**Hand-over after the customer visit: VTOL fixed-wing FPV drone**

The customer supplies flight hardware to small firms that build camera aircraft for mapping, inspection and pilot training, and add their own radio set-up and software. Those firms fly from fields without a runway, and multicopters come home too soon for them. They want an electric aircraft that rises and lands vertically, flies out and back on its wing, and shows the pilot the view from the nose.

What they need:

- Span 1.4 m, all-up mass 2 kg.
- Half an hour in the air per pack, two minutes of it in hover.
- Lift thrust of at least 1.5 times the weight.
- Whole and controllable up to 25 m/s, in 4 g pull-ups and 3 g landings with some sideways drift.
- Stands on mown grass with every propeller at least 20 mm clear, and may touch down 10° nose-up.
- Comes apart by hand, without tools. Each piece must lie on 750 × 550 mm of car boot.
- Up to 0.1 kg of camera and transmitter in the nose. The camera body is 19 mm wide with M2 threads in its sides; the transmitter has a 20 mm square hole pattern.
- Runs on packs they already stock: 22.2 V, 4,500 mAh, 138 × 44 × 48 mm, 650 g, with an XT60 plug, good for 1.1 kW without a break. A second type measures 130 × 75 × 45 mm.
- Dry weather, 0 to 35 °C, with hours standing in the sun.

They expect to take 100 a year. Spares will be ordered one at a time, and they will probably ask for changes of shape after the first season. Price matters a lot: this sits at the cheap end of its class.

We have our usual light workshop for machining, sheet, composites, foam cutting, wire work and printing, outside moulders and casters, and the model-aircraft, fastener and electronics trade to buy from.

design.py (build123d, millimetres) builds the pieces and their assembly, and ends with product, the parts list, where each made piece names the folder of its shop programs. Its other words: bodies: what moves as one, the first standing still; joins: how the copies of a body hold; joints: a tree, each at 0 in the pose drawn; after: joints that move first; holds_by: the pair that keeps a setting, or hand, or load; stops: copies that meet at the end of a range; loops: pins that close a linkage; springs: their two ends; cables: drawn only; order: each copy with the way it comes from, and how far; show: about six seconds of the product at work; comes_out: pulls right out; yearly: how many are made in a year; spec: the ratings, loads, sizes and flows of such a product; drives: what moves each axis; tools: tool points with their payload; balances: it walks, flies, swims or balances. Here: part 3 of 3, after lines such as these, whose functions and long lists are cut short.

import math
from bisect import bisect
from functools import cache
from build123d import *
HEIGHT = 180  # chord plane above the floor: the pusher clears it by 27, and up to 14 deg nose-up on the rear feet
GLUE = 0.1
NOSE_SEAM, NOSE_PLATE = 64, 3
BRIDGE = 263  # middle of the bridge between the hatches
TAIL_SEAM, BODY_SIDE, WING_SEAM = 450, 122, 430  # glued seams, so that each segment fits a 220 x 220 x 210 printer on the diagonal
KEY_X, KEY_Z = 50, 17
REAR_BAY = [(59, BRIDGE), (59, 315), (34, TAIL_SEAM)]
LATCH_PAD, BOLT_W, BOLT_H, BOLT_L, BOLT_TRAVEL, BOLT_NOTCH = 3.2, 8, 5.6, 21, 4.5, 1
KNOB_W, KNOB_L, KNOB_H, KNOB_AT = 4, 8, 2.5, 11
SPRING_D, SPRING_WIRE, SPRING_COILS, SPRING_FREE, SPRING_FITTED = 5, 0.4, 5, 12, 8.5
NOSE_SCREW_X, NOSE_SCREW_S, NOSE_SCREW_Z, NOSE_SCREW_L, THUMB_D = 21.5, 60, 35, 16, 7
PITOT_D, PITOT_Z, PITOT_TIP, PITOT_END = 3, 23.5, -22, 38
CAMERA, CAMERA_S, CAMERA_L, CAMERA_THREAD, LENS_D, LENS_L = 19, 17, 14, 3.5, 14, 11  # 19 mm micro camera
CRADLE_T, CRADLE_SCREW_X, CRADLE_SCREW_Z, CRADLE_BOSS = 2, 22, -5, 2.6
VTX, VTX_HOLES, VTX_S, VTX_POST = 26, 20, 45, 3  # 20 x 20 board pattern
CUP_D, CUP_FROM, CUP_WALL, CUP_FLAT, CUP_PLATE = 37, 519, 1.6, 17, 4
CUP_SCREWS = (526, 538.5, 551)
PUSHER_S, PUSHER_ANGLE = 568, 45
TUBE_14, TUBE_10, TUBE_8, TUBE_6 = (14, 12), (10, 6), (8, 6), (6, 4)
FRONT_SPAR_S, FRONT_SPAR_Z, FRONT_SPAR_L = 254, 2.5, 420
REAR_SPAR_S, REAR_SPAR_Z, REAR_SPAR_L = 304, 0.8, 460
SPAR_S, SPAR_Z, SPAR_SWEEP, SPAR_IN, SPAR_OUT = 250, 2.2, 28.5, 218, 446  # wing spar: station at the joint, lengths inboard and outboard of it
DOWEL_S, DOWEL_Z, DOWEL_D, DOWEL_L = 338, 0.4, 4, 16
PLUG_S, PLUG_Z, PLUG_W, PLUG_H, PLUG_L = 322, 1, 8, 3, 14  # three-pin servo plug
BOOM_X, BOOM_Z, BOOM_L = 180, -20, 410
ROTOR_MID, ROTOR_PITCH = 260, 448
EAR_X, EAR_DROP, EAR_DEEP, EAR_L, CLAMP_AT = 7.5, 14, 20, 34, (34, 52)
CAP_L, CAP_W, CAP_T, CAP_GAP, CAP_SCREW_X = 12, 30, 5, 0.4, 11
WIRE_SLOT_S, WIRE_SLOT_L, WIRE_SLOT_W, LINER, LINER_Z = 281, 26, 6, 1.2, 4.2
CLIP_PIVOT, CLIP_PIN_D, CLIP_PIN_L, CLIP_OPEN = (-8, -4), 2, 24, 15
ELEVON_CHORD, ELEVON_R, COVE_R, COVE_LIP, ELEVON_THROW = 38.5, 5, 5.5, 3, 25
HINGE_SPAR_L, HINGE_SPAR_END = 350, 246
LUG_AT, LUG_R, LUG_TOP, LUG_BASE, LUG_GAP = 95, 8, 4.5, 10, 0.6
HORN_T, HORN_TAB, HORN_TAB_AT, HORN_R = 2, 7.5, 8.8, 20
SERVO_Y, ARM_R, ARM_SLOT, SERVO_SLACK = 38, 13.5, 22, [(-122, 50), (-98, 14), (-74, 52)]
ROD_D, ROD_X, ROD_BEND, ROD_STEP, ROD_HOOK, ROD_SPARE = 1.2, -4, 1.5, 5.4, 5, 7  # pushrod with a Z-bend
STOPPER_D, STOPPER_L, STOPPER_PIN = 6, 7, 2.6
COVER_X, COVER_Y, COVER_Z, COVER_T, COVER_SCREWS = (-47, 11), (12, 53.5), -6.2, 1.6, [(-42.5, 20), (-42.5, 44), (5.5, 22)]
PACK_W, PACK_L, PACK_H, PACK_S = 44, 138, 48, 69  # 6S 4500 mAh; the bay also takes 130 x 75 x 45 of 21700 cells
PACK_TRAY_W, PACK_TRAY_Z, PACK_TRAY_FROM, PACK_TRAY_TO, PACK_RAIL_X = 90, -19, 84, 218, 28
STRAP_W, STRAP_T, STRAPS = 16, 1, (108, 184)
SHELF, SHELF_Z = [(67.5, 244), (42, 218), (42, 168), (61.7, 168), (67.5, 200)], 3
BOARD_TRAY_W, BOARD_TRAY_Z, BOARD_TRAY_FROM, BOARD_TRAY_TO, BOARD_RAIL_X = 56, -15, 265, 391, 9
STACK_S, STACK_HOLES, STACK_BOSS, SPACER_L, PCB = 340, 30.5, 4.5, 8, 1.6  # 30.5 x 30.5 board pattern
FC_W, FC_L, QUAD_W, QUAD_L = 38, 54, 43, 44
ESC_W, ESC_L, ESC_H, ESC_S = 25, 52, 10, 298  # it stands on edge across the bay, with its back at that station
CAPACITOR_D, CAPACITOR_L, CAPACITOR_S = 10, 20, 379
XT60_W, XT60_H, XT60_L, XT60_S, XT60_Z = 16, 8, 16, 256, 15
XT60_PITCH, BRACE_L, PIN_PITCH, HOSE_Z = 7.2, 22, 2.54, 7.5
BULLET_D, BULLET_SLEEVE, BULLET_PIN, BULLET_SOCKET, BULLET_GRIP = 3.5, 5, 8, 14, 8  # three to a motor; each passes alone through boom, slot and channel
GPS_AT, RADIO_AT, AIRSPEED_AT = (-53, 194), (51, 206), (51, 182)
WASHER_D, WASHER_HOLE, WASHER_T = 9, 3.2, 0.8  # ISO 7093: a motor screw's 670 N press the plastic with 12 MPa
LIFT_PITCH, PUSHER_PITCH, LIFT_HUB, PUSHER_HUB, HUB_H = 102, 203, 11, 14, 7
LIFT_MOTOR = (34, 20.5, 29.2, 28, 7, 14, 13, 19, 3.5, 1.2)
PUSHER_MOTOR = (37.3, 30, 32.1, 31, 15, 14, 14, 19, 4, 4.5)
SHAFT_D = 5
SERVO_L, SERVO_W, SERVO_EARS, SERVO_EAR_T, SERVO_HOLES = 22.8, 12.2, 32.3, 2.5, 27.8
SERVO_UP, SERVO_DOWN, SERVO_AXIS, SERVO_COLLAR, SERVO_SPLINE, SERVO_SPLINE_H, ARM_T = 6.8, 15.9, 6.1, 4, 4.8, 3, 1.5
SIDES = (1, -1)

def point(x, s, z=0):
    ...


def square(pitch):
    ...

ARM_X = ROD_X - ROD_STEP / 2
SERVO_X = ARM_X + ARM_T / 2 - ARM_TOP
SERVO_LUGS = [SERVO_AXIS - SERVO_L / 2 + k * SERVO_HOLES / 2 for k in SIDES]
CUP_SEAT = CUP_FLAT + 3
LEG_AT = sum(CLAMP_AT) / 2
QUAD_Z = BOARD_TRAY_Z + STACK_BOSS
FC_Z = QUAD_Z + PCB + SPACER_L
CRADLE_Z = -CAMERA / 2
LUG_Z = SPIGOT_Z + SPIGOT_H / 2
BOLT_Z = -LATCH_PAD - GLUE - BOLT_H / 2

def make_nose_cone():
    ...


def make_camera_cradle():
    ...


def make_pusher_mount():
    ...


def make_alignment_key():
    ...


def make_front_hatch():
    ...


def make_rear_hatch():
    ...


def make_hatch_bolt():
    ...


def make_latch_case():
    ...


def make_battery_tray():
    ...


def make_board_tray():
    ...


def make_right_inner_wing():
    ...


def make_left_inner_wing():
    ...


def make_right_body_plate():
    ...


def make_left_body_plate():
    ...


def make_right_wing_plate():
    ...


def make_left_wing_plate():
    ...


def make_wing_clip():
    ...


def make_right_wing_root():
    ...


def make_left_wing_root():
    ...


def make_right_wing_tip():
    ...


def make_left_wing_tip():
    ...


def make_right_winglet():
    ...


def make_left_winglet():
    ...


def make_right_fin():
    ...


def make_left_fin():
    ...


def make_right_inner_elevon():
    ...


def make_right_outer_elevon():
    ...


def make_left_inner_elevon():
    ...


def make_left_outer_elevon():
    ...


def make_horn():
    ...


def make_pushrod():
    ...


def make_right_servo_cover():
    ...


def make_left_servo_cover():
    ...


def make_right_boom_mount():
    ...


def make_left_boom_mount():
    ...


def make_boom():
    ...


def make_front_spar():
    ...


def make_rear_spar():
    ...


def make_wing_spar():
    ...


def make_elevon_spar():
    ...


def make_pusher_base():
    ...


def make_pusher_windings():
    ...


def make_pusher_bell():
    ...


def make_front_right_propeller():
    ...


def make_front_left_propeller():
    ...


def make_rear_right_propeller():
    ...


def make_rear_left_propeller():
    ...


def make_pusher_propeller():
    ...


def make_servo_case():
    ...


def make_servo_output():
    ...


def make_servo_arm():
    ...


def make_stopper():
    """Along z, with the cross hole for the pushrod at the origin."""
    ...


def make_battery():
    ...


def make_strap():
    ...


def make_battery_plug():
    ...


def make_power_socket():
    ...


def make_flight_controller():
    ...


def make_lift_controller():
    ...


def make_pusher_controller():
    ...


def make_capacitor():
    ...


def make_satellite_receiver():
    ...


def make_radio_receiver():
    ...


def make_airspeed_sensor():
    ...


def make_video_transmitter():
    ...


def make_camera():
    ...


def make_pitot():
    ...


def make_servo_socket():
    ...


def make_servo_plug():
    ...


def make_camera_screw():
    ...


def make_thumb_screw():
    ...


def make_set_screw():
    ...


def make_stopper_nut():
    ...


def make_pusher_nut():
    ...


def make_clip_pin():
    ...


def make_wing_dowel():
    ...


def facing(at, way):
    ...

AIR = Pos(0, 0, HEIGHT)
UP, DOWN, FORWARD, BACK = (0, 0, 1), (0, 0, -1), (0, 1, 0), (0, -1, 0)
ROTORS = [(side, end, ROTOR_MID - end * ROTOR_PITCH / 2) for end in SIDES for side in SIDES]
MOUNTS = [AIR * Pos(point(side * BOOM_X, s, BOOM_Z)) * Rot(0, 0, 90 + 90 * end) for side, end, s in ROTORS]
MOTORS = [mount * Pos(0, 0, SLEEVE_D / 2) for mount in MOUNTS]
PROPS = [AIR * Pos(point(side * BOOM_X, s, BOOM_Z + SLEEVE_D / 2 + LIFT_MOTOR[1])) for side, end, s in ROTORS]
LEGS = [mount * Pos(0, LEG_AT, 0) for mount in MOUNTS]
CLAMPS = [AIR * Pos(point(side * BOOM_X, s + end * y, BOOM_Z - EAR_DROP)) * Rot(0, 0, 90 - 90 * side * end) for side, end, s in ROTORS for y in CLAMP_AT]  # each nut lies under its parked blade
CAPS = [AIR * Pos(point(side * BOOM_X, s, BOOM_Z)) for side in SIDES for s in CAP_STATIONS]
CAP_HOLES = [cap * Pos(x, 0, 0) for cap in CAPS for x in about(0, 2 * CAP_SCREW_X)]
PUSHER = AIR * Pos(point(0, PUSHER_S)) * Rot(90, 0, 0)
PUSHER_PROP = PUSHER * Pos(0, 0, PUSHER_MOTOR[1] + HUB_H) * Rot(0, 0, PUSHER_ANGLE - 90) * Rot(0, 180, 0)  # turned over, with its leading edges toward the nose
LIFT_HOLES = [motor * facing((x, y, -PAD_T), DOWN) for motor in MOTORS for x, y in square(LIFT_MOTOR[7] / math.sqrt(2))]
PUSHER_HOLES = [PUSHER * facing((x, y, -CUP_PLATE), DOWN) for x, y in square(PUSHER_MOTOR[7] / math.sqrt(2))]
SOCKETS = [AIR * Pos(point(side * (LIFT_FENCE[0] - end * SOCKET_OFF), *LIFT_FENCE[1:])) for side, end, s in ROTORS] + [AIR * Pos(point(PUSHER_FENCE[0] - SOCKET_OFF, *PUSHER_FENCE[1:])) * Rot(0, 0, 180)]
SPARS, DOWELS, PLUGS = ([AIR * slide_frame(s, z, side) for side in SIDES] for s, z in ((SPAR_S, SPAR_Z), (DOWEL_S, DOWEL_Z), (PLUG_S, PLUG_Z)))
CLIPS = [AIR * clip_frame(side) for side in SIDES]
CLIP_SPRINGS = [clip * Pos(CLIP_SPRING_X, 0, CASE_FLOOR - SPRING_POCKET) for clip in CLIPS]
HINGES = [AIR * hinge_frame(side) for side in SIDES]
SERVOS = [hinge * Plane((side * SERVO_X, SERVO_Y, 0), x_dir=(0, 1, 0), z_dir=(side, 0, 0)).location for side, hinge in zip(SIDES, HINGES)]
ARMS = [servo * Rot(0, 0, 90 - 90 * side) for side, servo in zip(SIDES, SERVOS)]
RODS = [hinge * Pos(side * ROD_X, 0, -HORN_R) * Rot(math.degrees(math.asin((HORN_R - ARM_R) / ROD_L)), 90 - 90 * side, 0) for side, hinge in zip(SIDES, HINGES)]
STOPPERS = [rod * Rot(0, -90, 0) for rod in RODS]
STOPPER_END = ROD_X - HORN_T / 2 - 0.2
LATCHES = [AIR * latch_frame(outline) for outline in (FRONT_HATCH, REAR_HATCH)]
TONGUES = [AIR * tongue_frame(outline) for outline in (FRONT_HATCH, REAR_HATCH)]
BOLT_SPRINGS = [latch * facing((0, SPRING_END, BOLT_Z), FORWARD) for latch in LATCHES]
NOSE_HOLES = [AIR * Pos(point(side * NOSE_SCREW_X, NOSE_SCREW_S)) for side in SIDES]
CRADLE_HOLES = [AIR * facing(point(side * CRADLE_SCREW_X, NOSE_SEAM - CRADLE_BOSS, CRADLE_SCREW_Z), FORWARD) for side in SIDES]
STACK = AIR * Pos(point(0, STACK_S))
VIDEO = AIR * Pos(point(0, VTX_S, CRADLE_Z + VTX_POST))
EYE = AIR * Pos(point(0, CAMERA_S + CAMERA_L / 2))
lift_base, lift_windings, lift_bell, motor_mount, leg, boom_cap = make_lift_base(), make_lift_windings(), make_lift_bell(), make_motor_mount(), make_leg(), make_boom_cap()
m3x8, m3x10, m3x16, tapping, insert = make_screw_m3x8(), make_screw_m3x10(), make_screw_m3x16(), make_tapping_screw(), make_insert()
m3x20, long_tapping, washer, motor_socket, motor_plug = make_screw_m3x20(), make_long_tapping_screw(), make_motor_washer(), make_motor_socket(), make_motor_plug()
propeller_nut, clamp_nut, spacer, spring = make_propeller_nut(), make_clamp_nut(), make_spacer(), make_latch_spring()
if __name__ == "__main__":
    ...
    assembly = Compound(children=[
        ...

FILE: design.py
        AIR * make_nose_cone(),  # Nose cone-1
        AIR * make_camera_cradle(),  # Camera cradle-1
        AIR * make_pusher_mount(),  # Pusher mount-1
        AIR * make_battery_tray(),  # Battery tray-1
        AIR * make_board_tray(),  # Board tray-1
        *[AIR * Pos(point(side * KEY_X, BRIDGE, KEY_Z)) * Rot(0, 90, 0) * make_alignment_key() for side in SIDES],  # Alignment key
        AIR * make_front_hatch(),  # Front hatch-1
        AIR * make_rear_hatch(),  # Rear hatch-1
        *[latch * make_hatch_bolt() for latch in LATCHES],  # Hatch bolt
        *[latch * make_latch_case() for latch in LATCHES],  # Latch case
        *[place * spring for place in BOLT_SPRINGS + CLIP_SPRINGS],  # Latch spring
        AIR * Pos(point(0, FRONT_SPAR_S, FRONT_SPAR_Z)) * Rot(0, 0, 90) * make_front_spar(),  # Front spar-1
        AIR * Pos(point(0, REAR_SPAR_S, REAR_SPAR_Z)) * Rot(0, 0, 90) * make_rear_spar(),  # Rear spar-1
        AIR * make_right_inner_wing(),  # Right inner wing-1
        AIR * make_left_inner_wing(),  # Left inner wing-1
        AIR * make_right_body_plate(),  # Right body plate-1
        AIR * make_left_body_plate(),  # Left body plate-1
        *[clip * make_wing_clip() for clip in CLIPS],  # Wing clip
        *[clip * facing((CLIP_PIVOT[0], -CLIP_PIN_L / 2, CLIP_PIVOT[1]), FORWARD) * make_clip_pin() for clip in CLIPS],  # Clip pin
        *[plug * make_servo_socket() for plug in PLUGS],  # Servo socket
        *[plug * make_servo_plug() for plug in PLUGS],  # Servo plug
        *[dowel * facing((-DOWEL_L / 2, 0, 0), (1, 0, 0)) * make_wing_dowel() for dowel in DOWELS],  # Wing dowel
        *[spar * Pos((SPAR_OUT - SPAR_IN) / 2, 0, 0) * Rot(0, 0, 90) * make_wing_spar() for spar in SPARS],  # Wing spar
        AIR * make_right_wing_plate(),  # Right wing plate-1
        AIR * make_left_wing_plate(),  # Left wing plate-1
        AIR * make_right_wing_root(),  # Right wing root-1
        AIR * make_left_wing_root(),  # Left wing root-1
        AIR * make_right_wing_tip(),  # Right wing tip-1
        AIR * make_left_wing_tip(),  # Left wing tip-1
        AIR * make_right_winglet(),  # Right winglet-1
        AIR * make_left_winglet(),  # Left winglet-1
        AIR * make_right_fin(),  # Right fin-1
        AIR * make_left_fin(),  # Left fin-1
        AIR * make_right_inner_elevon(),  # Right inner elevon-1
        AIR * make_left_inner_elevon(),  # Left inner elevon-1
        AIR * make_right_outer_elevon(),  # Right outer elevon-1
        AIR * make_left_outer_elevon(),  # Left outer elevon-1
        *[hinge * make_horn() for hinge in HINGES],  # Horn
        *[hinge * Pos(side * (HINGE_SPAR_END - HINGE_SPAR_L / 2), 0, 0) * Rot(0, 0, 90) * make_elevon_spar() for side, hinge in zip(SIDES, HINGES)],  # Elevon spar
        HINGES[0] * make_right_servo_cover(),  # Right servo cover-1
        HINGES[1] * make_left_servo_cover(),  # Left servo cover-1
        *[servo * make_servo_case() for servo in SERVOS],  # Servo case
        *[arm * make_servo_output() for arm in ARMS],  # Servo output
        *[arm * make_servo_arm() for arm in ARMS],  # Servo arm
        *[servo * Pos(x, 0, SERVO_EAR_T) * long_tapping for servo in SERVOS for x in SERVO_LUGS],  # Servo screw
        *[hinge * facing((side * x, y, COVER_Z - COVER_T), DOWN) * long_tapping for side, hinge in zip(SIDES, HINGES) for x, y in COVER_SCREWS],  # Cover screw
        *[rod * make_pushrod() for rod in RODS],  # Pushrod
        *[stopper * make_stopper() for stopper in STOPPERS],  # Linkage stopper
        *[stopper * facing((0, 0, STOPPER_END), DOWN) * make_stopper_nut() for stopper in STOPPERS],  # Stopper nut
        *[stopper * Pos(0, 0, ROD_D / 2 + 4) * make_set_screw() for stopper in STOPPERS],  # Stopper screw
        AIR * make_right_boom_mount(),  # Right boom mount-1
        AIR * make_left_boom_mount(),  # Left boom mount-1
        *[AIR * Pos(point(side * BOOM_X, ROTOR_MID, BOOM_Z)) * make_boom() for side in SIDES],  # Boom
        *[cap * boom_cap for cap in CAPS],  # Boom cap
        *[hole * facing((0, 0, -CAP_GAP - CAP_T), DOWN) * m3x10 for hole in CAP_HOLES],  # Cap screw
        *[hole * facing((0, 0, CAP_GAP), DOWN) * insert for hole in CAP_HOLES],  # Boom insert
        *[mount * motor_mount for mount in MOUNTS],  # Motor mount
        *[place * leg for place in LEGS],  # Leg
        *[clamp * facing((EAR_X, 0, 0), (1, 0, 0)) * m3x20 for clamp in CLAMPS],  # Clamp screw
        *[clamp * facing((-EAR_X, 0, 0), (-1, 0, 0)) * clamp_nut for clamp in CLAMPS],  # Clamp nut
        *[motor * lift_base for motor in MOTORS],  # Lift motor base
        *[motor * lift_windings for motor in MOTORS],  # Lift motor windings
        *[motor * lift_bell for motor in MOTORS],  # Lift motor bell
        *[hole * washer for hole in LIFT_HOLES + PUSHER_HOLES],  # Motor washer
        *[hole * Pos(0, 0, WASHER_T) * m3x10 for hole in LIFT_HOLES],  # Lift motor screw
        PROPS[0] * make_front_right_propeller(),  # Front right propeller-1
        PROPS[1] * make_front_left_propeller(),  # Front left propeller-1
        PROPS[2] * make_rear_right_propeller(),  # Rear right propeller-1
        PROPS[3] * make_rear_left_propeller(),  # Rear left propeller-1
        PUSHER * make_pusher_base(),  # Pusher motor base-1
        PUSHER * make_pusher_windings(),  # Pusher motor windings-1
        PUSHER * make_pusher_bell(),  # Pusher motor bell-1
        PUSHER_PROP * make_pusher_propeller(),  # Pusher propeller-1
        *[seat * Pos(0, 0, HUB_H) * propeller_nut for seat in PROPS],  # Propeller nut
        PUSHER * Pos(0, 0, PUSHER_MOTOR[1] + HUB_H) * make_pusher_nut(),  # Pusher nut-1
        *[hole * Pos(0, 0, WASHER_T) * m3x8 for hole in PUSHER_HOLES],  # Pusher motor screw
        *[AIR * Pos(point(0, s, CUP_SEAT)) * m3x8 for s in CUP_SCREWS],  # Tail screw
        *[AIR * Pos(point(0, s, CUP_FLAT)) * insert for s in CUP_SCREWS],  # Tail insert
        *[place * insert for place in [hole * Pos(0, 0, LUG_Z) for hole in NOSE_HOLES] + CRADLE_HOLES],  # Nose insert
        *[hole * Pos(0, 0, NOSE_SCREW_Z) * make_thumb_screw() for hole in NOSE_HOLES],  # Nose screw
        *[hole * Pos(0, 0, CRADLE_T + 1) * m3x8 for hole in CRADLE_HOLES],  # Cradle screw
        AIR * Pos(0, 0, PITOT_Z) * make_pitot(),  # Pitot-1
        EYE * make_camera(),  # Camera-1
        *[EYE * facing((side * (CAMERA / 2 + GLUE + CRADLE_T), 0, 0), (side, 0, 0)) * make_camera_screw() for side in SIDES],  # Camera screw
        VIDEO * make_video_transmitter(),  # Video transmitter-1
        *[VIDEO * Pos(x, y, PCB) * tapping for x, y in square(VTX_HOLES)],  # Transmitter screw
        STACK * Pos(0, 0, QUAD_Z) * make_lift_controller(),  # Lift speed controller-1
        STACK * Pos(0, 0, FC_Z) * make_flight_controller(),  # Flight controller-1
        *[STACK * Pos(x, y, QUAD_Z) * insert for x, y in square(STACK_HOLES)],  # Stack insert
        *[STACK * Pos(x, y, QUAD_Z + PCB) * spacer for x, y in square(STACK_HOLES)],  # Stack spacer
        *[STACK * Pos(x, y, FC_Z + PCB) * m3x16 for x, y in square(STACK_HOLES)],  # Stack screw
        AIR * Plane(point(0, ESC_S, BOARD_TRAY_Z + ESC_W / 2), x_dir=UP, z_dir=FORWARD).location * make_pusher_controller(),  # Pusher speed controller-1
        AIR * Pos(point(0, CAPACITOR_S, BOARD_TRAY_Z + CAPACITOR_D / 2)) * make_capacitor(),  # Capacitor-1
        AIR * Pos(point(*GPS_AT, SHELF_Z)) * make_satellite_receiver(),  # Satellite receiver-1
        AIR * Pos(point(*RADIO_AT, SHELF_Z)) * make_radio_receiver(),  # Radio receiver-1
        AIR * Pos(point(*AIRSPEED_AT, SHELF_Z)) * make_airspeed_sensor(),  # Airspeed sensor-1
        AIR * Pos(point(0, XT60_S, XT60_Z)) * make_power_socket(),  # Power socket-1
        *[place * motor_socket for place in SOCKETS],  # Motor socket
        *[place * motor_plug for place in SOCKETS],  # Motor plug
        AIR * Pos(point(0, XT60_S, XT60_Z)) * make_battery_plug(),  # Battery plug-1
        AIR * Pos(point(0, PACK_S + PACK_L / 2, PACK_TRAY_Z)) * make_battery(),  # Battery-1
        *[AIR * Pos(point(0, s, PACK_TRAY_Z)) * make_strap() for s in STRAPS],  # Battery strap
    ])


# The product

HANDS = ("right", "left")
CORNERS = ("front right", "front left", "rear right", "rear left")
HATCHES = ("front", "rear")
HATCH_LIFT = 6  # degrees that a hatch is raised before its tongue is drawn out


def spot(frame, *at):
    return [round(v, 3) for v in (frame * Pos(*at or (0, 0, 0))).position]


def way(frame, *toward):
    return [round(v, 5) for v in (frame * Pos(*toward)).position - frame.position]


def copies(name, count, group=0):
    """The names of one group of count copies."""
    return [f"{name}-{group * count + k + 1}" for k in range(count)]


def printed(name, material, finish):
    return {name: {"folder": name.lower().replace(" ", "_"), "material": material, "finish": finish}}


def handed(name, material, finish):
    return {**printed(f"Right {name}", material, finish), **printed(f"Left {name}", material, finish)}


def unit(bought, material, finish, grams, **more):
    return {"bought": bought, "material": material, "finish": finish, "grams": grams, **more}


def thread(male, d, pitch, a, b):
    return {"male": male, "d": d, "pitch": pitch, "from": list(a), "to": list(b)}


def motor_pieces(name, bought, size, grams):
    high, stud, cross, deep = size[1], size[5], size[7], size[8]
    return {
        f"{name} base": unit(bought, "aluminium 7075", "black anodised", grams[0], threads=[thread(False, 3, 0.5, (x, y, 0), (x, y, deep)) for x, y in square(cross / math.sqrt(2))]),
        f"{name} windings": unit(bought, "copper on silicon steel", "copper", grams[1]),
        f"{name} bell": unit(bought, "aluminium and steel", "aluminium", grams[2], threads=[thread(True, SHAFT_D, 0.8, (0, 0, high), (0, 0, high + stud))]),
    }


def carbon(kind, size, length):
    return unit(f"{kind} carbon tube {size[0]} x {size[1]}, {length} long", "carbon fibre", "#242426 plastic", round(math.pi / 4 * (size[0] ** 2 - size[1] ** 2) * length * 0.00155, 1))


def lead(d, finish, body, *corners):
    """A cable through corners given as (x, s, z), each rounded to three diameters."""
    places = [point(*corner) + Vector(0, 0, HEIGHT) for corner in corners]
    runs = [(b - a).normalized() for a, b in zip(places, places[1:])]
    through = [(places[0], runs[0])]
    for corner, before, after in zip(places[1:], runs, runs[1:]):
        reach = 3.02 * d * math.tan(math.radians(before.get_angle(after)) / 2)
        through += [(corner - before * reach, before), (corner + after * reach, after)]
    through.append((places[-1], runs[-1]))
    through = [stop for stop, following in zip(through, through[1:]) if (following[0] - stop[0]).length > 0.5] + through[-1:]
    return {"d": d, "finish": finish, "through": [[body, [round(v, 2) for v in at], [round(v, 4) for v in run]] for at, run in through]}


def station(frame, x, y=0, z=0):
    """A place in a frame, as (x, s, z)."""
    at = spot(frame, x, y, z)
    return at[0], -at[1], at[2] - HEIGHT


def lift_leads(r):
    """From the motor through boom and channel to its plug, and from the socket to the speed controller."""
    (side, end, s), socket = ROTORS[r], SOCKETS[r]
    x, drop, lane = side * BOOM_X, s + end * 12.4, WIRE_SLOT_S - end * 3.5
    plug, tail = station(socket, 0, BULLET_SOCKET / 2 + BULLET_GRIP), station(socket, 0, -BULLET_SOCKET / 2)
    return [
        lead(4.2, BLACK_WIRE, "frame", (x, drop, -6.5), (x, drop, BOOM_Z), (x, lane, BOOM_Z), (x, lane, 5.5), (side * BODY_SIDE, lane, 5.5), (side * REAR_BAY[0][0], lane, 2), (plug[0], lane, plug[2]), plug),
        lead(4.2, BLACK_WIRE, "frame", tail, (tail[0], tail[1] + 8 - end * 2, tail[2]), (side * QUAD_W / 2, STACK_S + 16.5 - end * 4, QUAD_Z + 1)),
    ]

def pusher_leads():
    """From the speed controller over the rear spar to the socket, and from the plug through the tail to the motor."""
    middle, lane, over = ESC_S - ESC_H / 2, -ESC_L / 2 - 17, REAR_SPAR_Z + 8.5
    tail, plug = station(SOCKETS[4], 0, -BULLET_SOCKET / 2), station(SOCKETS[4], 0, BULLET_SOCKET / 2 + BULLET_GRIP)
    return [
        lead(5, BLACK_WIRE, "frame", (-ESC_L / 2, middle, 6.5), (lane, middle, over), (lane, STACK_S - 12, over), (tail[0], tail[1] - 8, tail[2]), tail),
        lead(5, BLACK_WIRE, "frame", plug, (plug[0], plug[1] + 12, plug[2]), (14, TAIL_SEAM - 32, -6), (0, TAIL_SEAM - 10, -9), (0, CUP_FROM - 30, -10), (0, CUP_FROM + 10, -13.2), (0, PUSHER_S + 4.5, -13.2)),
        lead(1.6, "white plastic", "frame", (ESC_L / 2, middle, 2), (ESC_L / 2 + 5.5, middle, 2), (ESC_L / 2 + 5.5, REAR_SPAR_S - 3, 7), (ESC_L / 2 + 5.5, REAR_SPAR_S + 7, 7), (FC_W / 2, STACK_S - 20, FC_Z + PCB)),
    ]


def power_leads(side, finish):
    x, top, rear, outlet, lane = side * XT60_PITCH / 2, FC_Z + PCB, STACK_S + FC_L / 2, ESC_S - ESC_H / 2 + side * 2.5, ESC_L / 2 + 12 - side * 2
    return [
        lead(3.6, finish, "frame", (x, PACK_S + PACK_L, 21), (x, PACK_S + PACK_L + 9, 21), (x, XT60_S - XT60_L, XT60_Z), (x, XT60_S - XT60_L / 2, XT60_Z)),
        lead(3.6, finish, "frame", (x, XT60_S + XT60_L, XT60_Z), (x, REAR_SPAR_S, XT60_Z), (x, STACK_S - FC_L / 2 + 3, top)),
        lead(3.6, finish, "frame", (side * 9, rear - 9, top), (side * 9, rear - 3, 13), (side * 9, rear + 15, 13), (side * 9, rear + 15, QUAD_Z + 1), (side * 9, STACK_S + QUAD_L / 2, QUAD_Z + 1)),
        lead(3, finish, "frame", (FC_W / 2, rear - 5.5 - side * 2.5, top), (lane, STACK_S + 6 - side * 2, 8), (lane, outlet, 8), (ESC_L / 2, outlet, 8)),
        lead(0.8, finish, "frame", (side * 2.5, CAPACITOR_S - CAPACITOR_L / 2, QUAD_Z + 0.5), (side * 2.5, STACK_S + QUAD_L / 2, QUAD_Z + 0.5)),
    ]


def servo_leads(k, side, core):
    """One of the three cores, from the flight controller to the wing joint and from there to the servo; the slack lets the plug out of the wing and the servo out of its bay."""
    plug, hinge, outlet, pin, z = PLUGS[k], HINGES[k], side * (SERVO_X - SERVO_DOWN + 4), core * PIN_PITCH, core * 1.1
    finish = ("red rubber", "orange plastic", "brown plastic")[core]
    return [
        lead(1, finish, "frame", (side * 18.7, STACK_S - 6, 3 + z), (side * 28, STACK_S - 6, 3 + z), (side * 44, PLUG_S - 4, 3 + z), (side * 52, PLUG_S - 4, PLUG_Z + z), (side * (BOOM_X + 20), PLUG_S - 4, PLUG_Z + z),
             station(plug, -PLUG_L - 6, pin, z), station(plug, -PLUG_L, pin)),
        lead(1, finish, f"{HANDS[k]} wing", station(plug, PLUG_L, pin), station(plug, PLUG_L + 12, pin, z), *[station(hinge, side * x, y, z) for x, y in SERVO_SLACK], station(hinge, outlet, SERVO_Y + 14, z), station(hinge, outlet, SERVO_Y + SERVO_AXIS, z)),
    ]


def signal_lead(x, lane, *corners):
    """From a front socket of the flight controller, over both spars and through the bridge."""
    s = STACK_S - FC_L / 2 + 3.5
    return lead(2.2, "white plastic", "frame", (x, s, FC_Z + PCB + 4), (x, s, 16), (lane, BRIDGE, 16), *corners)


def hose(side):
    x, z, barb = side * 2.5, 7.5 + side * 2.5, AIRSPEED_AT[0] + side * 3
    return lead(3.5, "clear", "frame", (x, PITOT_END + 8, PITOT_Z - 5), (x, PITOT_END + 17 - side, PITOT_Z - 5), (26.5, NOSE_SEAM - 3, z), (26.5, PACK_S + 20, z), (29 + side * 2, 122, 15 + side), (barb, 156 - side * 2, SHELF_Z + HOSE_Z), (barb, AIRSPEED_AT[1] - 12, SHELF_Z + HOSE_Z))


def put(names, way_in=None, travel=30, **more):
    step = {"put": [names] if isinstance(names, str) else names, **more}
    return {**step, "from": list(way_in), "travel": travel} if way_in else step


def group(name, *steps):
    return {"group": name, "steps": list(steps)}


def body_steps():
    return [
        put("Rear body-1"),
        group("board tray", put("Board tray-1"), put(copies("Stack insert", 4), UP, 10)),
        put("@board tray", path=[[0, 0, 6], [0, 200, 0]]),
        put("Tail-1", BACK),
        put(copies("Alignment key", 2), FORWARD, 10),
        put("Front body-1", FORWARD),
        group("nose plate", put("Nose plate-1"), put(copies("Nose insert", 2), UP, 10), put(copies("Nose insert", 2, 1), FORWARD, 10)),
        put("@nose plate", FORWARD),
        put("Battery tray-1", path=[[0, 0, 25], [0, -21, 0], [0, 0, 67]]),
        put(["Front spar-1", "Rear spar-1"], (1, 0, 0), 400),
    ]


def inner_wing_steps(k, side):
    hand, n = HANDS[k].title(), k + 1
    return [
        group(f"{hand} saddle", put(f"{hand} boom mount-1"), put(copies("Boom insert", 4, k), DOWN, 10)),
        group(f"{hand} inner wing", put(f"{hand} inner wing-1"), put(f"@{hand} saddle", DOWN, 35)),
        put(f"@{hand} inner wing", (side, 0, 0), 120),
        group(f"{hand} body plate", put(f"{hand} body plate-1"), put(f"Latch spring-{n + 2}", way(CLIPS[k], *UP), 15), put(f"Wing clip-{n}", way(CLIPS[k], *UP), 15),
              put(f"Clip pin-{n}", way(CLIPS[k], 0, side, 0), 28), put(f"Servo socket-{n}", way(PLUGS[k], 1, 0, 0), 20)),
        put(f"@{hand} body plate", (side, 0, 0), 35),
    ]


def boom_steps(k):
    steps = [put(f"Boom-{k + 1}")]
    for r in (k, k + 2):
        n, outward = r + 1, way(CLAMPS[2 * r], 1, 0, 0)
        steps += [
            group(f"{CORNERS[r]} lift unit", put(f"Motor mount-{n}"), put([f"Lift motor {part}-{n}" for part in ("base", "windings", "bell")], UP),
                  put(copies("Motor washer", 4, r), DOWN, 12), put(copies("Lift motor screw", 4, r), DOWN, 14)),
            put(f"@{CORNERS[r]} lift unit", way(MOUNTS[r], *BACK), 50),
            put(f"Leg-{n}", DOWN), put(copies("Clamp screw", 2, r), outward, 24), put(copies("Clamp nut", 2, r), way(CLAMPS[2 * r], -1, 0, 0), 10),
        ]
    return [group(f"{HANDS[k]} boom", *steps), put(f"@{HANDS[k]} boom", DOWN, 60), put(copies("Boom cap", 2, k), DOWN), put(copies("Cap screw", 4, k), DOWN, 15)]


def wing_steps(k, side):
    hand, n, hinge = HANDS[k].title(), k + 1, HINGES[k]
    slide, inward, along_hinge, inboard = way(SPARS[k], 1, 0, 0), way(SPARS[k], -1, 0, 0), way(hinge, side, 0, 0), way(hinge, -side, 0, 0)
    return [
        group(f"{hand} wing",
              put(f"{hand} wing root-1"), put(f"{hand} wing plate-1", (-side, 0, 0), 20),
              put([f"Wing dowel-{n}", f"Servo plug-{n}"], inward, 25), put(f"Wing spar-{n}", inward, SPAR_OUT + 10), put(f"{hand} wing tip-1", slide, 240),
              group(f"{hand} elevon", put(f"{hand} inner elevon-1"), put(f"{hand} outer elevon-1", along_hinge, 10), put(f"Horn-{n}", DOWN, 15)),
              put(f"@{hand} elevon", path=[way(hinge, 0, -2.6, 0), [0, 0, 40]]), put(f"Elevon spar-{n}", along_hinge, HINGE_SPAR_L),
              group(f"{hand} winglet", put(f"{hand} winglet-1"), put(f"{hand} fin-1", DOWN, 15)), put(f"@{hand} winglet", along_hinge, 30),
              group(f"{hand} servo", put(f"{hand} servo cover-1"), put([f"Servo {part}-{n}" for part in ("case", "output", "arm")], UP), put(copies("Servo screw", 2, k), along_hinge, 12)),
              put(f"@{hand} servo", DOWN, 25), put(copies("Cover screw", 3, k), DOWN, 12),
              put(f"Linkage stopper-{n}", inboard, 10), put(f"Stopper nut-{n}", along_hinge, 8), put(f"Pushrod-{n}", in_place="threaded"), put(f"Stopper screw-{n}", inboard, 8)),
        put(f"@{hand} wing", slide, SPAR_IN + 10),
    ]


def electric_steps():
    return [
        group("pusher", put("Pusher mount-1"), put(copies("Tail insert", 3), UP, 10), put([f"Pusher motor {part}-1" for part in ("base", "windings", "bell")], BACK),
              put(copies("Motor washer", 4, 4), FORWARD, 55), put(copies("Pusher motor screw", 4), FORWARD, 55)),
        put("@pusher", BACK, 80), put(copies("Tail screw", 3), UP, 12),
        put("Pusher speed controller-1", UP, 80),
        put("Capacitor-1", UP, 80),
        put("Lift speed controller-1", UP, 80), put(copies("Stack spacer", 4), UP, 80), put("Flight controller-1", UP, 80), put(copies("Stack screw", 4), UP, 80),
        put("Power socket-1", path=[[0, 18, 0], [0, 0, 50]]),
        put(copies("Motor socket", 4) + copies("Motor plug", 4), UP, 80), put(["Motor socket-5", "Motor plug-5"], path=[[0, 0, 12], [0, 22, 0], [0, 0, 50]]),
        put("Satellite receiver-1", path=[[0, 0, 1], [12, 0, 0], [0, 0, 60]]),
        put(["Radio receiver-1", "Airspeed sensor-1"], path=[[0, 0, 1], [-8, 0, 0], [0, 0, 60]]),
        group("cradle", put("Camera cradle-1"), put("Video transmitter-1", UP), put(copies("Transmitter screw", 4), UP, 10), put("Camera-1", FORWARD), put("Camera screw-1", (1, 0, 0), 8), put("Camera screw-2", (-1, 0, 0), 8)),
        put("@cradle", FORWARD), put(copies("Cradle screw", 2), FORWARD, 12),
        group("nose", put("Nose cone-1"), put("Pitot-1", BACK, 95)),
        put("@nose", FORWARD, 70), put(copies("Nose screw", 2), UP, 22),
    ]


def hatch_steps(k):
    name, n, latch, tongue = HATCHES[k], k + 1, LATCHES[k], TONGUES[k]
    return [
        group(f"{name} hatch", put(f"{name.title()} hatch-1"), put(f"Hatch bolt-{n}", way(latch, *DOWN), 15), put(f"Latch spring-{n}", way(latch, *DOWN), 15), put(f"Latch case-{n}", way(latch, *DOWN), 15)),
        put(f"@{name} hatch", turn={"at": spot(tongue, 0, -0.5, -1), "axis": way(tongue, -1, 0, 0), "angle": HATCH_LIFT}, path=[way(tongue, 0, -4, 0.3), [0, 0, 40]]),
    ]


WHITE, GREY, BLACK_WIRE = "white plastic", "#58585a plastic", "black rubber"  # all outer prints are white, against the sun; the ASA is a foaming grade of 0.8 g/cm3, as dense ASA would make 2.5 kg in all
SERVO = "metal-gear wing servo 12 g, 5 V, 0.18 N m, with its arm"
XT60, JOINT_PLUG, STOPPER = "XT60 plug pair, 60 A", "three-pin servo plug pair, 2.54 pitch, 3 A", "linkage stopper for 1.2 mm rod"
BULLETS = "three pairs of 3.5 mm gold bullet connectors in shrink sleeves, 60 A"
pairs = list(enumerate(HANDS))

product = {
    "name": "Printed VTOL flying wing, 1.4 m",
    "yearly": 100,
    "balances": True,
    "pieces": {
        **printed("Nose cone", "ASA", WHITE), **printed("Front body", "ASA", WHITE), **printed("Rear body", "ASA", WHITE), **printed("Tail", "ASA", WHITE),
        **printed("Front hatch", "ASA", WHITE), **printed("Rear hatch", "ASA", WHITE),
        **handed("inner wing", "ASA", WHITE), **handed("wing root", "ASA", WHITE), **handed("wing tip", "ASA", WHITE), **handed("winglet", "ASA", WHITE),
        **handed("inner elevon", "ASA", WHITE), **handed("outer elevon", "ASA", WHITE),
        **printed("Nose plate", "PETG", WHITE), **printed("Camera cradle", "PETG", GREY), **printed("Pusher mount", "PETG", WHITE), **printed("Alignment key", "PETG", GREY),
        **printed("Battery tray", "PETG", GREY), **printed("Board tray", "PETG", GREY), **printed("Hatch bolt", "PETG", WHITE), **printed("Latch case", "PETG", GREY),
        **handed("body plate", "PETG", WHITE), **handed("wing plate", "PETG", WHITE), **printed("Wing clip", "PETG", WHITE),
        **handed("fin", "PETG", WHITE), **handed("servo cover", "PETG", WHITE), **printed("Horn", "PETG", WHITE),
        **handed("boom mount", "PETG", WHITE), **printed("Boom cap", "PETG", WHITE), **printed("Motor mount", "PETG", WHITE), **printed("Leg", "PETG", WHITE),
        "Pushrod": {"folder": "pushrod", "material": "stainless steel 304", "finish": "stainless steel"},
        "Latch spring": {"folder": "latch_spring", "material": "stainless steel 304", "finish": "stainless steel"},
        "Boom": carbon("woven", TUBE_14, BOOM_L),
        "Front spar": carbon("woven", TUBE_14, FRONT_SPAR_L),
        "Rear spar": carbon("pultruded", TUBE_10, REAR_SPAR_L),
        "Wing spar": carbon("pultruded", TUBE_8, SPAR_IN + SPAR_OUT),
        "Elevon spar": carbon("pultruded", TUBE_6, HINGE_SPAR_L),
        **motor_pieces("Lift motor", "brushless outrunner motor 2807, 1200 KV, 40 A, ten-spoke bell, M5 shaft", LIFT_MOTOR, (6.6, 19.7, 20.7)),
        **motor_pieces("Pusher motor", "brushless outrunner motor 3115, 640 KV, 50 A, M5 shaft", PUSHER_MOTOR, (16, 47.9, 50.2)),
        **{f"{corner.capitalize()} propeller": unit(f"two-blade propeller 8 x 4, {turn}", "PA6-GF30", "#505052 plastic", 6) for corner, turn in zip(CORNERS, ("anticlockwise", "clockwise", "clockwise, curved leading edge", "anticlockwise, curved leading edge"))},
        "Pusher propeller": unit("thin electric pusher propeller 12 x 8", "PA6-GF30", "#505052 plastic", 20),
        "Servo case": unit(SERVO, "PA6-GF30", "black plastic", 11),
        "Servo output": unit(SERVO, "brass", "brass", 0.7),
        "Servo arm": unit(SERVO, "acetal (POM)", "white plastic", 0.4),
        "Linkage stopper": unit(STOPPER, "brass", "nickel", 1.3, threads=[thread(False, 3, 0.5, (0, 0, STOPPER_L + ROD_X + HORN_T / 2 + 0.2), (0, 0, 0)), thread(True, 2, 0.4, (0, 0, STOPPER_END), (0, 0, STOPPER_END - 2.6))]),
        "Servo socket": unit(JOINT_PLUG, "PA6", "black plastic", 0.6),
        "Servo plug": unit(JOINT_PLUG, "PA6", "black plastic", 0.6),
        "Battery": unit("lithium-polymer pack 6S 22.2 V 4500 mAh 45C with balance lead", "lithium-polymer cells", "blue plastic", 650),
        "Battery strap": unit("rubberised hook-and-loop battery strap 16 x 300", "fabric", "red fabric", 4.8),
        "Battery plug": unit(XT60, "PA6", "yellow plastic", 3.5),
        "Power socket": unit(XT60, "PA6", "yellow plastic", 3.5),
        "Motor socket": unit(BULLETS, "brass", "black plastic", 2.4),
        "Motor plug": unit(BULLETS, "brass", "red plastic", 2.1),
        "Flight controller": unit("wing flight controller, 6S, 30.5 pattern, with gyroscopes, barometer, 120 A current sensor and 5 V and 9 V regulators", "FR4", "blue plastic", 24),
        "Lift speed controller": unit("four-in-one brushless speed controller, 6S, 4 x 45 A, 30.5 pattern", "FR4", "green plastic", 14),
        "Pusher speed controller": unit("brushless speed controller, 6S, 50 A, with heat sink", "aluminium and FR4", "red anodised", 30),
        "Capacitor": unit("low-ESR capacitor 1000 uF 35 V", "aluminium", "black plastic", 3),
        "Satellite receiver": unit("GNSS receiver with compass, 20 x 20, 5 V", "FR4 and ceramic", "tan plastic", 8),
        "Radio receiver": unit("2.4 GHz control and telemetry receiver with ceramic aerial, 5 V", "FR4", "green plastic", 1),
        "Airspeed sensor": unit("digital airspeed sensor, I2C, 5 V", "FR4", "green plastic", 3.5),
        "Pitot": unit("pitot-static tube 3 x 60", "aluminium", GREY, 3),
        "Camera": unit("FPV camera 19 x 19, 9 V", "aluminium and glass", "black plastic", 8, threads=[thread(False, 2, 0.4, (side * CAMERA / 2, 0, 0), (side * (CAMERA / 2 - CAMERA_THREAD), 0, 0)) for side in SIDES]),
        "Video transmitter": unit("5.8 GHz video transmitter with aerial, 20 pattern, 9 V", "FR4", "green plastic", 9),
        "Nose screw": unit("knurled thumb screw M3x16, head 7", "aluminium", "grey anodised", 0.8, threads=[thread(True, 3, 0.5, (0, 0, 0), (0, 0, -NOSE_SCREW_L))]),
        "Stack spacer": unit("nylon spacer 6 x 3.2 x 8", "PA6", "white plastic", 0.2),
        # Screws in motors and inserts, and the stoppers' set screws, go in with a drop of thread lock that no join names
        **{f"{name} screw": {"bought": "ISO7380 M3x8", "finish": "blackened steel"} for name in ("Pusher motor", "Tail", "Cradle")},
        **{f"{name} screw": {"bought": "ISO7380 M3x10", "finish": "blackened steel"} for name in ("Lift motor", "Cap")},
        "Motor washer": unit("large or penny washer ISO7093 M3, 9 x 0.8, zinc steel", "mild steel", "zinc steel", 0.35),
        "Stack screw": {"bought": "ISO7380 M3x16", "finish": "blackened steel"},
        "Clamp screw": {"bought": "ISO7380 M3x20", "finish": "blackened steel"},
        **{f"{name} screw": {"bought": "TAPPING 2.2x9.5"} for name in ("Servo", "Cover")},
        "Transmitter screw": {"bought": "TAPPING 2.2x6.5"},
        **{f"{name} insert": {"bought": "INSERT M3x5"} for name in ("Boom", "Tail", "Nose", "Stack")},
        "Camera screw": {"bought": "ISO4762 M2x5"},
        "Stopper screw": {"bought": "ISO4026 M3x4"},
        "Stopper nut": {"bought": "ISO10511 M2"},
        "Clamp nut": {"bought": "ISO10511 M3"},
        "Propeller nut": {"bought": "ISO7040 M5"},
        "Pusher nut": unit("nylon-insert dome nut DIN986 M5", "mild steel", "zinc steel", 1.7, threads=[thread(False, SHAFT_D, 0.8, (0, 0, 0), (0, 0, 8))]),
        "Clip pin": {"bought": "ISO2338 2x24"},
        "Wing dowel": {"bought": "ISO2338 4x16"},
    },
    "bodies": {
        "frame": ["Rear body-1"],
        **{f"{corner} rotor": [f"Lift motor bell-{k + 1}", f"{corner.capitalize()} propeller-1", f"Propeller nut-{k + 1}"] for k, corner in enumerate(CORNERS)},
        "pusher": ["Pusher motor bell-1", "Pusher propeller-1", "Pusher nut-1"],
        **{f"{hand} wing": [*(f"{hand.title()} {part}-1" for part in ("wing root", "wing tip", "winglet", "fin", "wing plate", "servo cover")),
                            *(f"{part}-{k + 1}" for part in ("Wing spar", "Elevon spar", "Wing dowel", "Servo plug", "Servo case")), *copies("Servo screw", 2, k), *copies("Cover screw", 3, k)] for k, hand in pairs},
        **{f"{hand} elevon": [f"{hand.title()} inner elevon-1", f"{hand.title()} outer elevon-1", f"Horn-{k + 1}"] for k, hand in pairs},
        **{f"{hand} servo arm": [f"Servo output-{k + 1}", f"Servo arm-{k + 1}"] for k, hand in pairs},
        **{f"{hand} pushrod": [f"{part}-{k + 1}" for part in ("Pushrod", "Linkage stopper", "Stopper nut", "Stopper screw")] for k, hand in pairs},
        **{f"{hand} clip": [f"Wing clip-{k + 1}"] for k, hand in pairs},
        **{f"{name} hatch": [f"{name.title()} hatch-1", f"Latch case-{k + 1}", f"Latch spring-{k + 1}"] for k, name in enumerate(HATCHES)},
        **{f"{name} bolt": [f"Hatch bolt-{k + 1}"] for k, name in enumerate(HATCHES)},
    },
    "joins": [
        *[[a, b, "glue"] for a, b in [
            ("Front body-1", "Rear body-1"), ("Tail-1", "Rear body-1"), ("Nose plate-1", "Front body-1"), ("Alignment key-1", "Rear body-1"), ("Alignment key-2", "Rear body-1"),
            ("Battery tray-1", "Front body-1"), ("Board tray-1", "Rear body-1"), ("Pitot-1", "Nose cone-1"), ("Power socket-1", "Board tray-1"), ("Capacitor-1", "Board tray-1"),
            ("Pusher speed controller-1", "Board tray-1"), ("Satellite receiver-1", "Front body-1"), ("Radio receiver-1", "Front body-1"), ("Airspeed sensor-1", "Front body-1"),
            ("Latch case-1", "Front hatch-1"), ("Latch case-2", "Rear hatch-1")]],
        *[[a.format(hand.title(), k + 1), b.format(hand.title(), k + 1), "glue"] for k, hand in pairs for a, b in [
            ("{0} inner wing-1", "Front body-1"), ("{0} inner wing-1", "Rear body-1"), ("Front spar-1", "{0} inner wing-1"), ("Rear spar-1", "{0} inner wing-1"),
            ("{0} boom mount-1", "{0} inner wing-1"), ("{0} boom mount-1", "Front spar-1"), ("{0} boom mount-1", "Rear spar-1"), ("{0} body plate-1", "{0} inner wing-1"), ("Clip pin-{1}", "{0} body plate-1"), ("Servo socket-{1}", "{0} body plate-1"),
            ("{0} wing plate-1", "{0} wing root-1"), ("{0} wing tip-1", "{0} wing root-1"), ("Wing spar-{1}", "{0} wing root-1"), ("Wing spar-{1}", "{0} wing tip-1"), ("{0} winglet-1", "{0} wing tip-1"),
            ("{0} fin-1", "{0} winglet-1"), ("Elevon spar-{1}", "{0} winglet-1"), ("Wing dowel-{1}", "{0} wing plate-1"), ("Elevon spar-{1}", "{0} wing root-1"),
            ("{0} outer elevon-1", "{0} inner elevon-1"), ("Horn-{1}", "{0} inner elevon-1")]],
        *[[socket, "Board tray-1", "glue"] for socket in copies("Motor socket", 5)],
        # The inserts are knurled and melted in
        *[[name, host, "press"] for names, host in [(copies("Boom insert", 4), "Right boom mount-1"), (copies("Boom insert", 4, 1), "Left boom mount-1"), (copies("Tail insert", 3), "Pusher mount-1"),
                                                    (copies("Nose insert", 4), "Nose plate-1"), (copies("Stack insert", 4), "Board tray-1")] for name in names],
        *[[f"Motor mount-{r + 1}", f"Boom-{r % 2 + 1}", "clamp"] for r in range(4)],
        *[[cap, f"Boom-{k + 1}", "clamp"] for k, hand in pairs for cap in copies("Boom cap", 2, k)],
        *[[strap, held, "tie"] for strap in copies("Battery strap", 2) for held in ("Battery-1", "Battery tray-1")],
    ],
    "joints": [
        *[{"name": f"{corner} rotor", "type": "hinge", "on": "frame", "moves": f"{corner} rotor", "at": spot(MOTORS[r]), "axis": UP} for r, corner in enumerate(CORNERS)],
        {"name": "pusher", "type": "hinge", "on": "frame", "moves": "pusher", "at": spot(PUSHER), "axis": BACK},
        *[joint for k, hand in pairs for joint in [
            {"name": f"{hand} clip", "type": "hinge", "on": "frame", "moves": f"{hand} clip", "at": spot(CLIPS[k], CLIP_PIVOT[0], 0, CLIP_PIVOT[1]), "axis": way(CLIPS[k], *BACK), "range": [0, CLIP_OPEN]},
            {"name": f"{hand} wing", "type": "slide", "on": "frame", "moves": f"{hand} wing", "at": spot(SPARS[k]), "axis": way(SPARS[k], 1, 0, 0), "range": [0, SPAR_IN + 3], "comes_out": True,
             "after": {f"{hand} clip": CLIP_OPEN}, "holds_by": [f"Wing clip-{k + 1}", f"{hand.title()} wing plate-1"]},
            {"name": f"{hand} elevon", "type": "hinge", "on": f"{hand} wing", "moves": f"{hand} elevon", "at": spot(HINGES[k], SIDES[k] * LUG_AT, 0, 0), "axis": way(HINGES[k], 1, 0, 0), "range": [-ELEVON_THROW, ELEVON_THROW]},
            {"name": f"{hand} servo", "type": "hinge", "on": f"{hand} wing", "moves": f"{hand} servo arm", "at": spot(SERVOS[k], 0, 0, SERVO_UP + SERVO_COLLAR), "axis": way(HINGES[k], 1, 0, 0)},
            {"name": f"{hand} pushrod", "type": "hinge", "on": f"{hand} servo arm", "moves": f"{hand} pushrod", "at": spot(HINGES[k], SIDES[k] * ARM_X, SERVO_Y, -ARM_R), "axis": way(HINGES[k], 1, 0, 0)}]],
        *[joint for k, name in enumerate(HATCHES) for joint in [
            {"name": f"{name} hatch", "type": "hinge", "on": "frame", "moves": f"{name} hatch", "at": spot(TONGUES[k], 0, -0.5, -1), "axis": way(TONGUES[k], -1, 0, 0), "range": [0, HATCH_LIFT],
             "after": {f"{name} bolt": BOLT_TRAVEL}, "holds_by": [f"Hatch bolt-{k + 1}", f"{name.title()} body-1"]},
            {"name": f"{name} bolt", "type": "slide", "on": f"{name} hatch", "moves": f"{name} bolt", "at": spot(LATCHES[k], 0, -KNOB_AT, BOLT_Z), "axis": way(LATCHES[k], *BACK), "range": [0, BOLT_TRAVEL]}]],
    ],
    "loops": [{"between": [f"{hand} pushrod", f"{hand} elevon"], "at": spot(HINGES[k], 0, 0, -HORN_R), "axis": way(HINGES[k], 1, 0, 0)} for k, hand in pairs],
    "stops": [
        *[{"joint": f"{hand} clip", "at": at, "between": [f"Wing clip-{k + 1}", f"{hand.title()} body plate-1"]} for k, hand in pairs for at in (0, CLIP_OPEN)],
        *[{"joint": f"{hand} wing", "at": 0, "between": [f"{hand.title()} wing plate-1", f"{hand.title()} body plate-1"]} for k, hand in pairs],
        *[{"joint": f"{name} bolt", "at": at, "between": [f"Hatch bolt-{k + 1}", f"{name.title()} hatch-1"]} for k, name in enumerate(HATCHES) for at in (0, BOLT_TRAVEL)],
    ],
    "springs": [
        *[{"copy": f"Latch spring-{k + 1}", "from": [f"{name} hatch", spot(BOLT_SPRINGS[k])], "to": [f"{name} bolt", spot(BOLT_SPRINGS[k], 0, 0, SPRING_FITTED)]} for k, name in enumerate(HATCHES)],
        *[{"copy": f"Latch spring-{k + 3}", "from": ["frame", spot(CLIP_SPRINGS[k])], "to": [f"{hand} clip", spot(CLIP_SPRINGS[k], 0, 0, SPRING_FITTED)]} for k, hand in pairs],
    ],
    # Lift: 0.008 N m/A at 20 A and 39 A; a hover asks 0.07 N m. Pusher: 0.015 N m/A at 28 A and 50 A. Elevon: the servo's 0.18 N m through 13.5 : 20
    "drives": [
        *[{"joint": f"{corner} rotor", "by": [f"Lift motor windings-{r + 1}", f"Lift motor bell-{r + 1}"], "rated": 0.15, "peak": 0.3, "speed": 120000} for r, corner in enumerate(CORNERS)],
        {"joint": "pusher", "by": ["Pusher motor windings-1", "Pusher motor bell-1"], "rated": 0.4, "peak": 0.73, "speed": 66000},
        *[{"joint": f"{hand} elevon", "by": [f"Servo case-{k + 1}", f"Servo output-{k + 1}"], "rated": 0.08, "peak": 0.26, "speed": 400} for k, hand in pairs],
    ],
    "tools": [{"on": "Camera cradle-1", "at": spot(EYE), "payload_kg": 0.1}],
    #   The drives' peaks never add up: the autopilot reads the shunt and holds the sum to 49 A, within the pack's 1.1 kW. The lift rotors come first, which leaves the pusher 30 A in transition
    #   > lift speed controller (12 AWG, capacitor across it), 4 x 45 A > 60 A bullet plugs > a three-core 18 AWG lead through channel and boom to each lift motor
    #   > pusher speed controller (14 AWG), 50 A > 60 A bullet plugs > a three-core 16 AWG lead through the tail to the pusher
    # The power leads are thin-wall silicone wire; their pads and the motors' plugs lie under the rear hatch
    # The pack has no board of its own: the flight controller watches its voltage and current, and lands at 3.4 V a cell
    # 5 V 4 A, flight controller > both servos (three-core lead, plug at each wing joint), satellite receiver, radio receiver, airspeed sensor
    # 9 V 2 A, flight controller > camera, video transmitter; the video passes through the flight controller's overlay
    # The motors are sensorless and have no brakes. There is no stop button: the radio disarms the drives, and the XT60 cuts the supply
    "cables": [
        *power_leads(1, "red rubber"), *power_leads(-1, BLACK_WIRE),
        *[run for r in range(len(ROTORS)) for run in lift_leads(r)], *pusher_leads(),
        lead(0.8, "white plastic", "frame", (4, STACK_S - 25.5, FC_Z - 1.5), (4, STACK_S - 29, FC_Z - 1.5), (4, STACK_S - 29, QUAD_Z + 3), (4, STACK_S - 21.5, QUAD_Z + 3)),
        *[run for k, side in enumerate(SIDES) for core in (-1, 0, 1) for run in servo_leads(k, side, core)],
        signal_lead(16.5, 38, (RADIO_AT[0], RADIO_AT[1] + 20, 12), (RADIO_AT[0], RADIO_AT[1] + 8.5, SHELF_Z + 3.5)),
        signal_lead(11.5, 33, (38, AIRSPEED_AT[1] + 22, 16), (AIRSPEED_AT[0] - 3, AIRSPEED_AT[1] + 9, SHELF_Z + 4.5)),
        signal_lead(-16.5, -38, (GPS_AT[0], GPS_AT[1] + 30, 12), (GPS_AT[0], GPS_AT[1] + 9.7, SHELF_Z + 3.5)),
        signal_lead(-11.5, -30, (-30, PACK_S + 40, 16), (-26, PACK_S + 10, 7), (-26, VTX_S + 10.5, 7), (0, VTX_S + 10.5, 7), (0, VTX_S + 10.5, CRADLE_Z + VTX_POST + PCB + 3)),
        signal_lead(-14, -34, (-33, PACK_S + 40, 16), (-26, PACK_S + 10, 10.5), (-26, VTX_S + 10, 10.5), (-17, VTX_S - 7, 4), (-6, CAMERA_S + CAMERA_L, 4)),
        hose(1), hose(-1),
    ],
    "order": [
        *body_steps(),
        *inner_wing_steps(0, 1), *inner_wing_steps(1, -1),
        *boom_steps(0), *boom_steps(1),
        *electric_steps(),
        *wing_steps(0, 1), *wing_steps(1, -1),
        put("Battery-1", path=[[0, -25, 0], [0, 0, 90]]), put(copies("Battery strap", 2), in_place="threaded"),
        put("Battery plug-1", path=[[0, 12, 0], [0, 0, 50]]),
        *hatch_steps(0), *hatch_steps(1),
        put([f"{corner.capitalize()} propeller-1" for corner in CORNERS], UP), put(copies("Propeller nut", 4), UP, 12),
        put("Pusher propeller-1", BACK), put("Pusher nut-1", BACK, 12),
    ],
    "show": [
        {"move": {f"{corner} rotor": turn * 1080 for corner, turn in zip(CORNERS, (1, -1, -1, 1))}, "seconds": 1.5, "steady": True},
        {"move": {**{f"{corner} rotor": turn * 2160 for corner, turn in zip(CORNERS, (1, -1, -1, 1))}, "pusher": -720}, "seconds": 1.5, "steady": True},
        {"move": {"pusher": -1440, "right elevon": -ELEVON_THROW, "left elevon": -ELEVON_THROW}, "seconds": 0.8, "steady": True},
        {"move": {"pusher": -2160, "right elevon": ELEVON_THROW, "left elevon": -ELEVON_THROW}, "seconds": 0.8, "steady": True},
        {"move": {"pusher": -2880, "right elevon": -ELEVON_THROW, "left elevon": ELEVON_THROW}, "seconds": 0.8, "steady": True},
        {"move": {"pusher": -3600, "right elevon": 0, "left elevon": 0}, "seconds": 0.8, "steady": True},
    ],
    # Balance: station 266, near the rotors' middle and 7% of the 275 mean chord ahead of the neutral point at 285. The elevons trim 4 deg up in cruise; the pack slides aft for a nose payload
    # Watts: the 50 A that the pack must give without a break
    # Loads: full thrust of a lift motor and of the pusher, an outer wing's share of a 4 g pull-up, a leg's share of a 3 g landing, straight and with drift
    "spec": {"grams": 2000, "size": [1400, 680, None], "volts": 22.2, "watts": 1100, "loads": [
        {"on": "Motor mount-1", "newtons": 24, "way": UP, "at": spot(MOTORS[0])},
        {"on": "Pusher mount-1", "newtons": 34, "way": FORWARD, "at": spot(PUSHER)},
        {"on": "Right wing root-1", "newtons": 20, "way": UP, "at": spot(SPARS[0], 190, 0, 0)},
        {"on": "Leg-1", "newtons": 17, "way": UP, "at": spot(LEGS[0], 0, -LEG_AT, -HEIGHT - BOOM_Z)},
        {"on": "Leg-1", "newtons": 20, "way": (0.5, 0, 0.87), "at": spot(LEGS[0], 0, -LEG_AT, -HEIGHT - BOOM_Z)},
    ]},
}
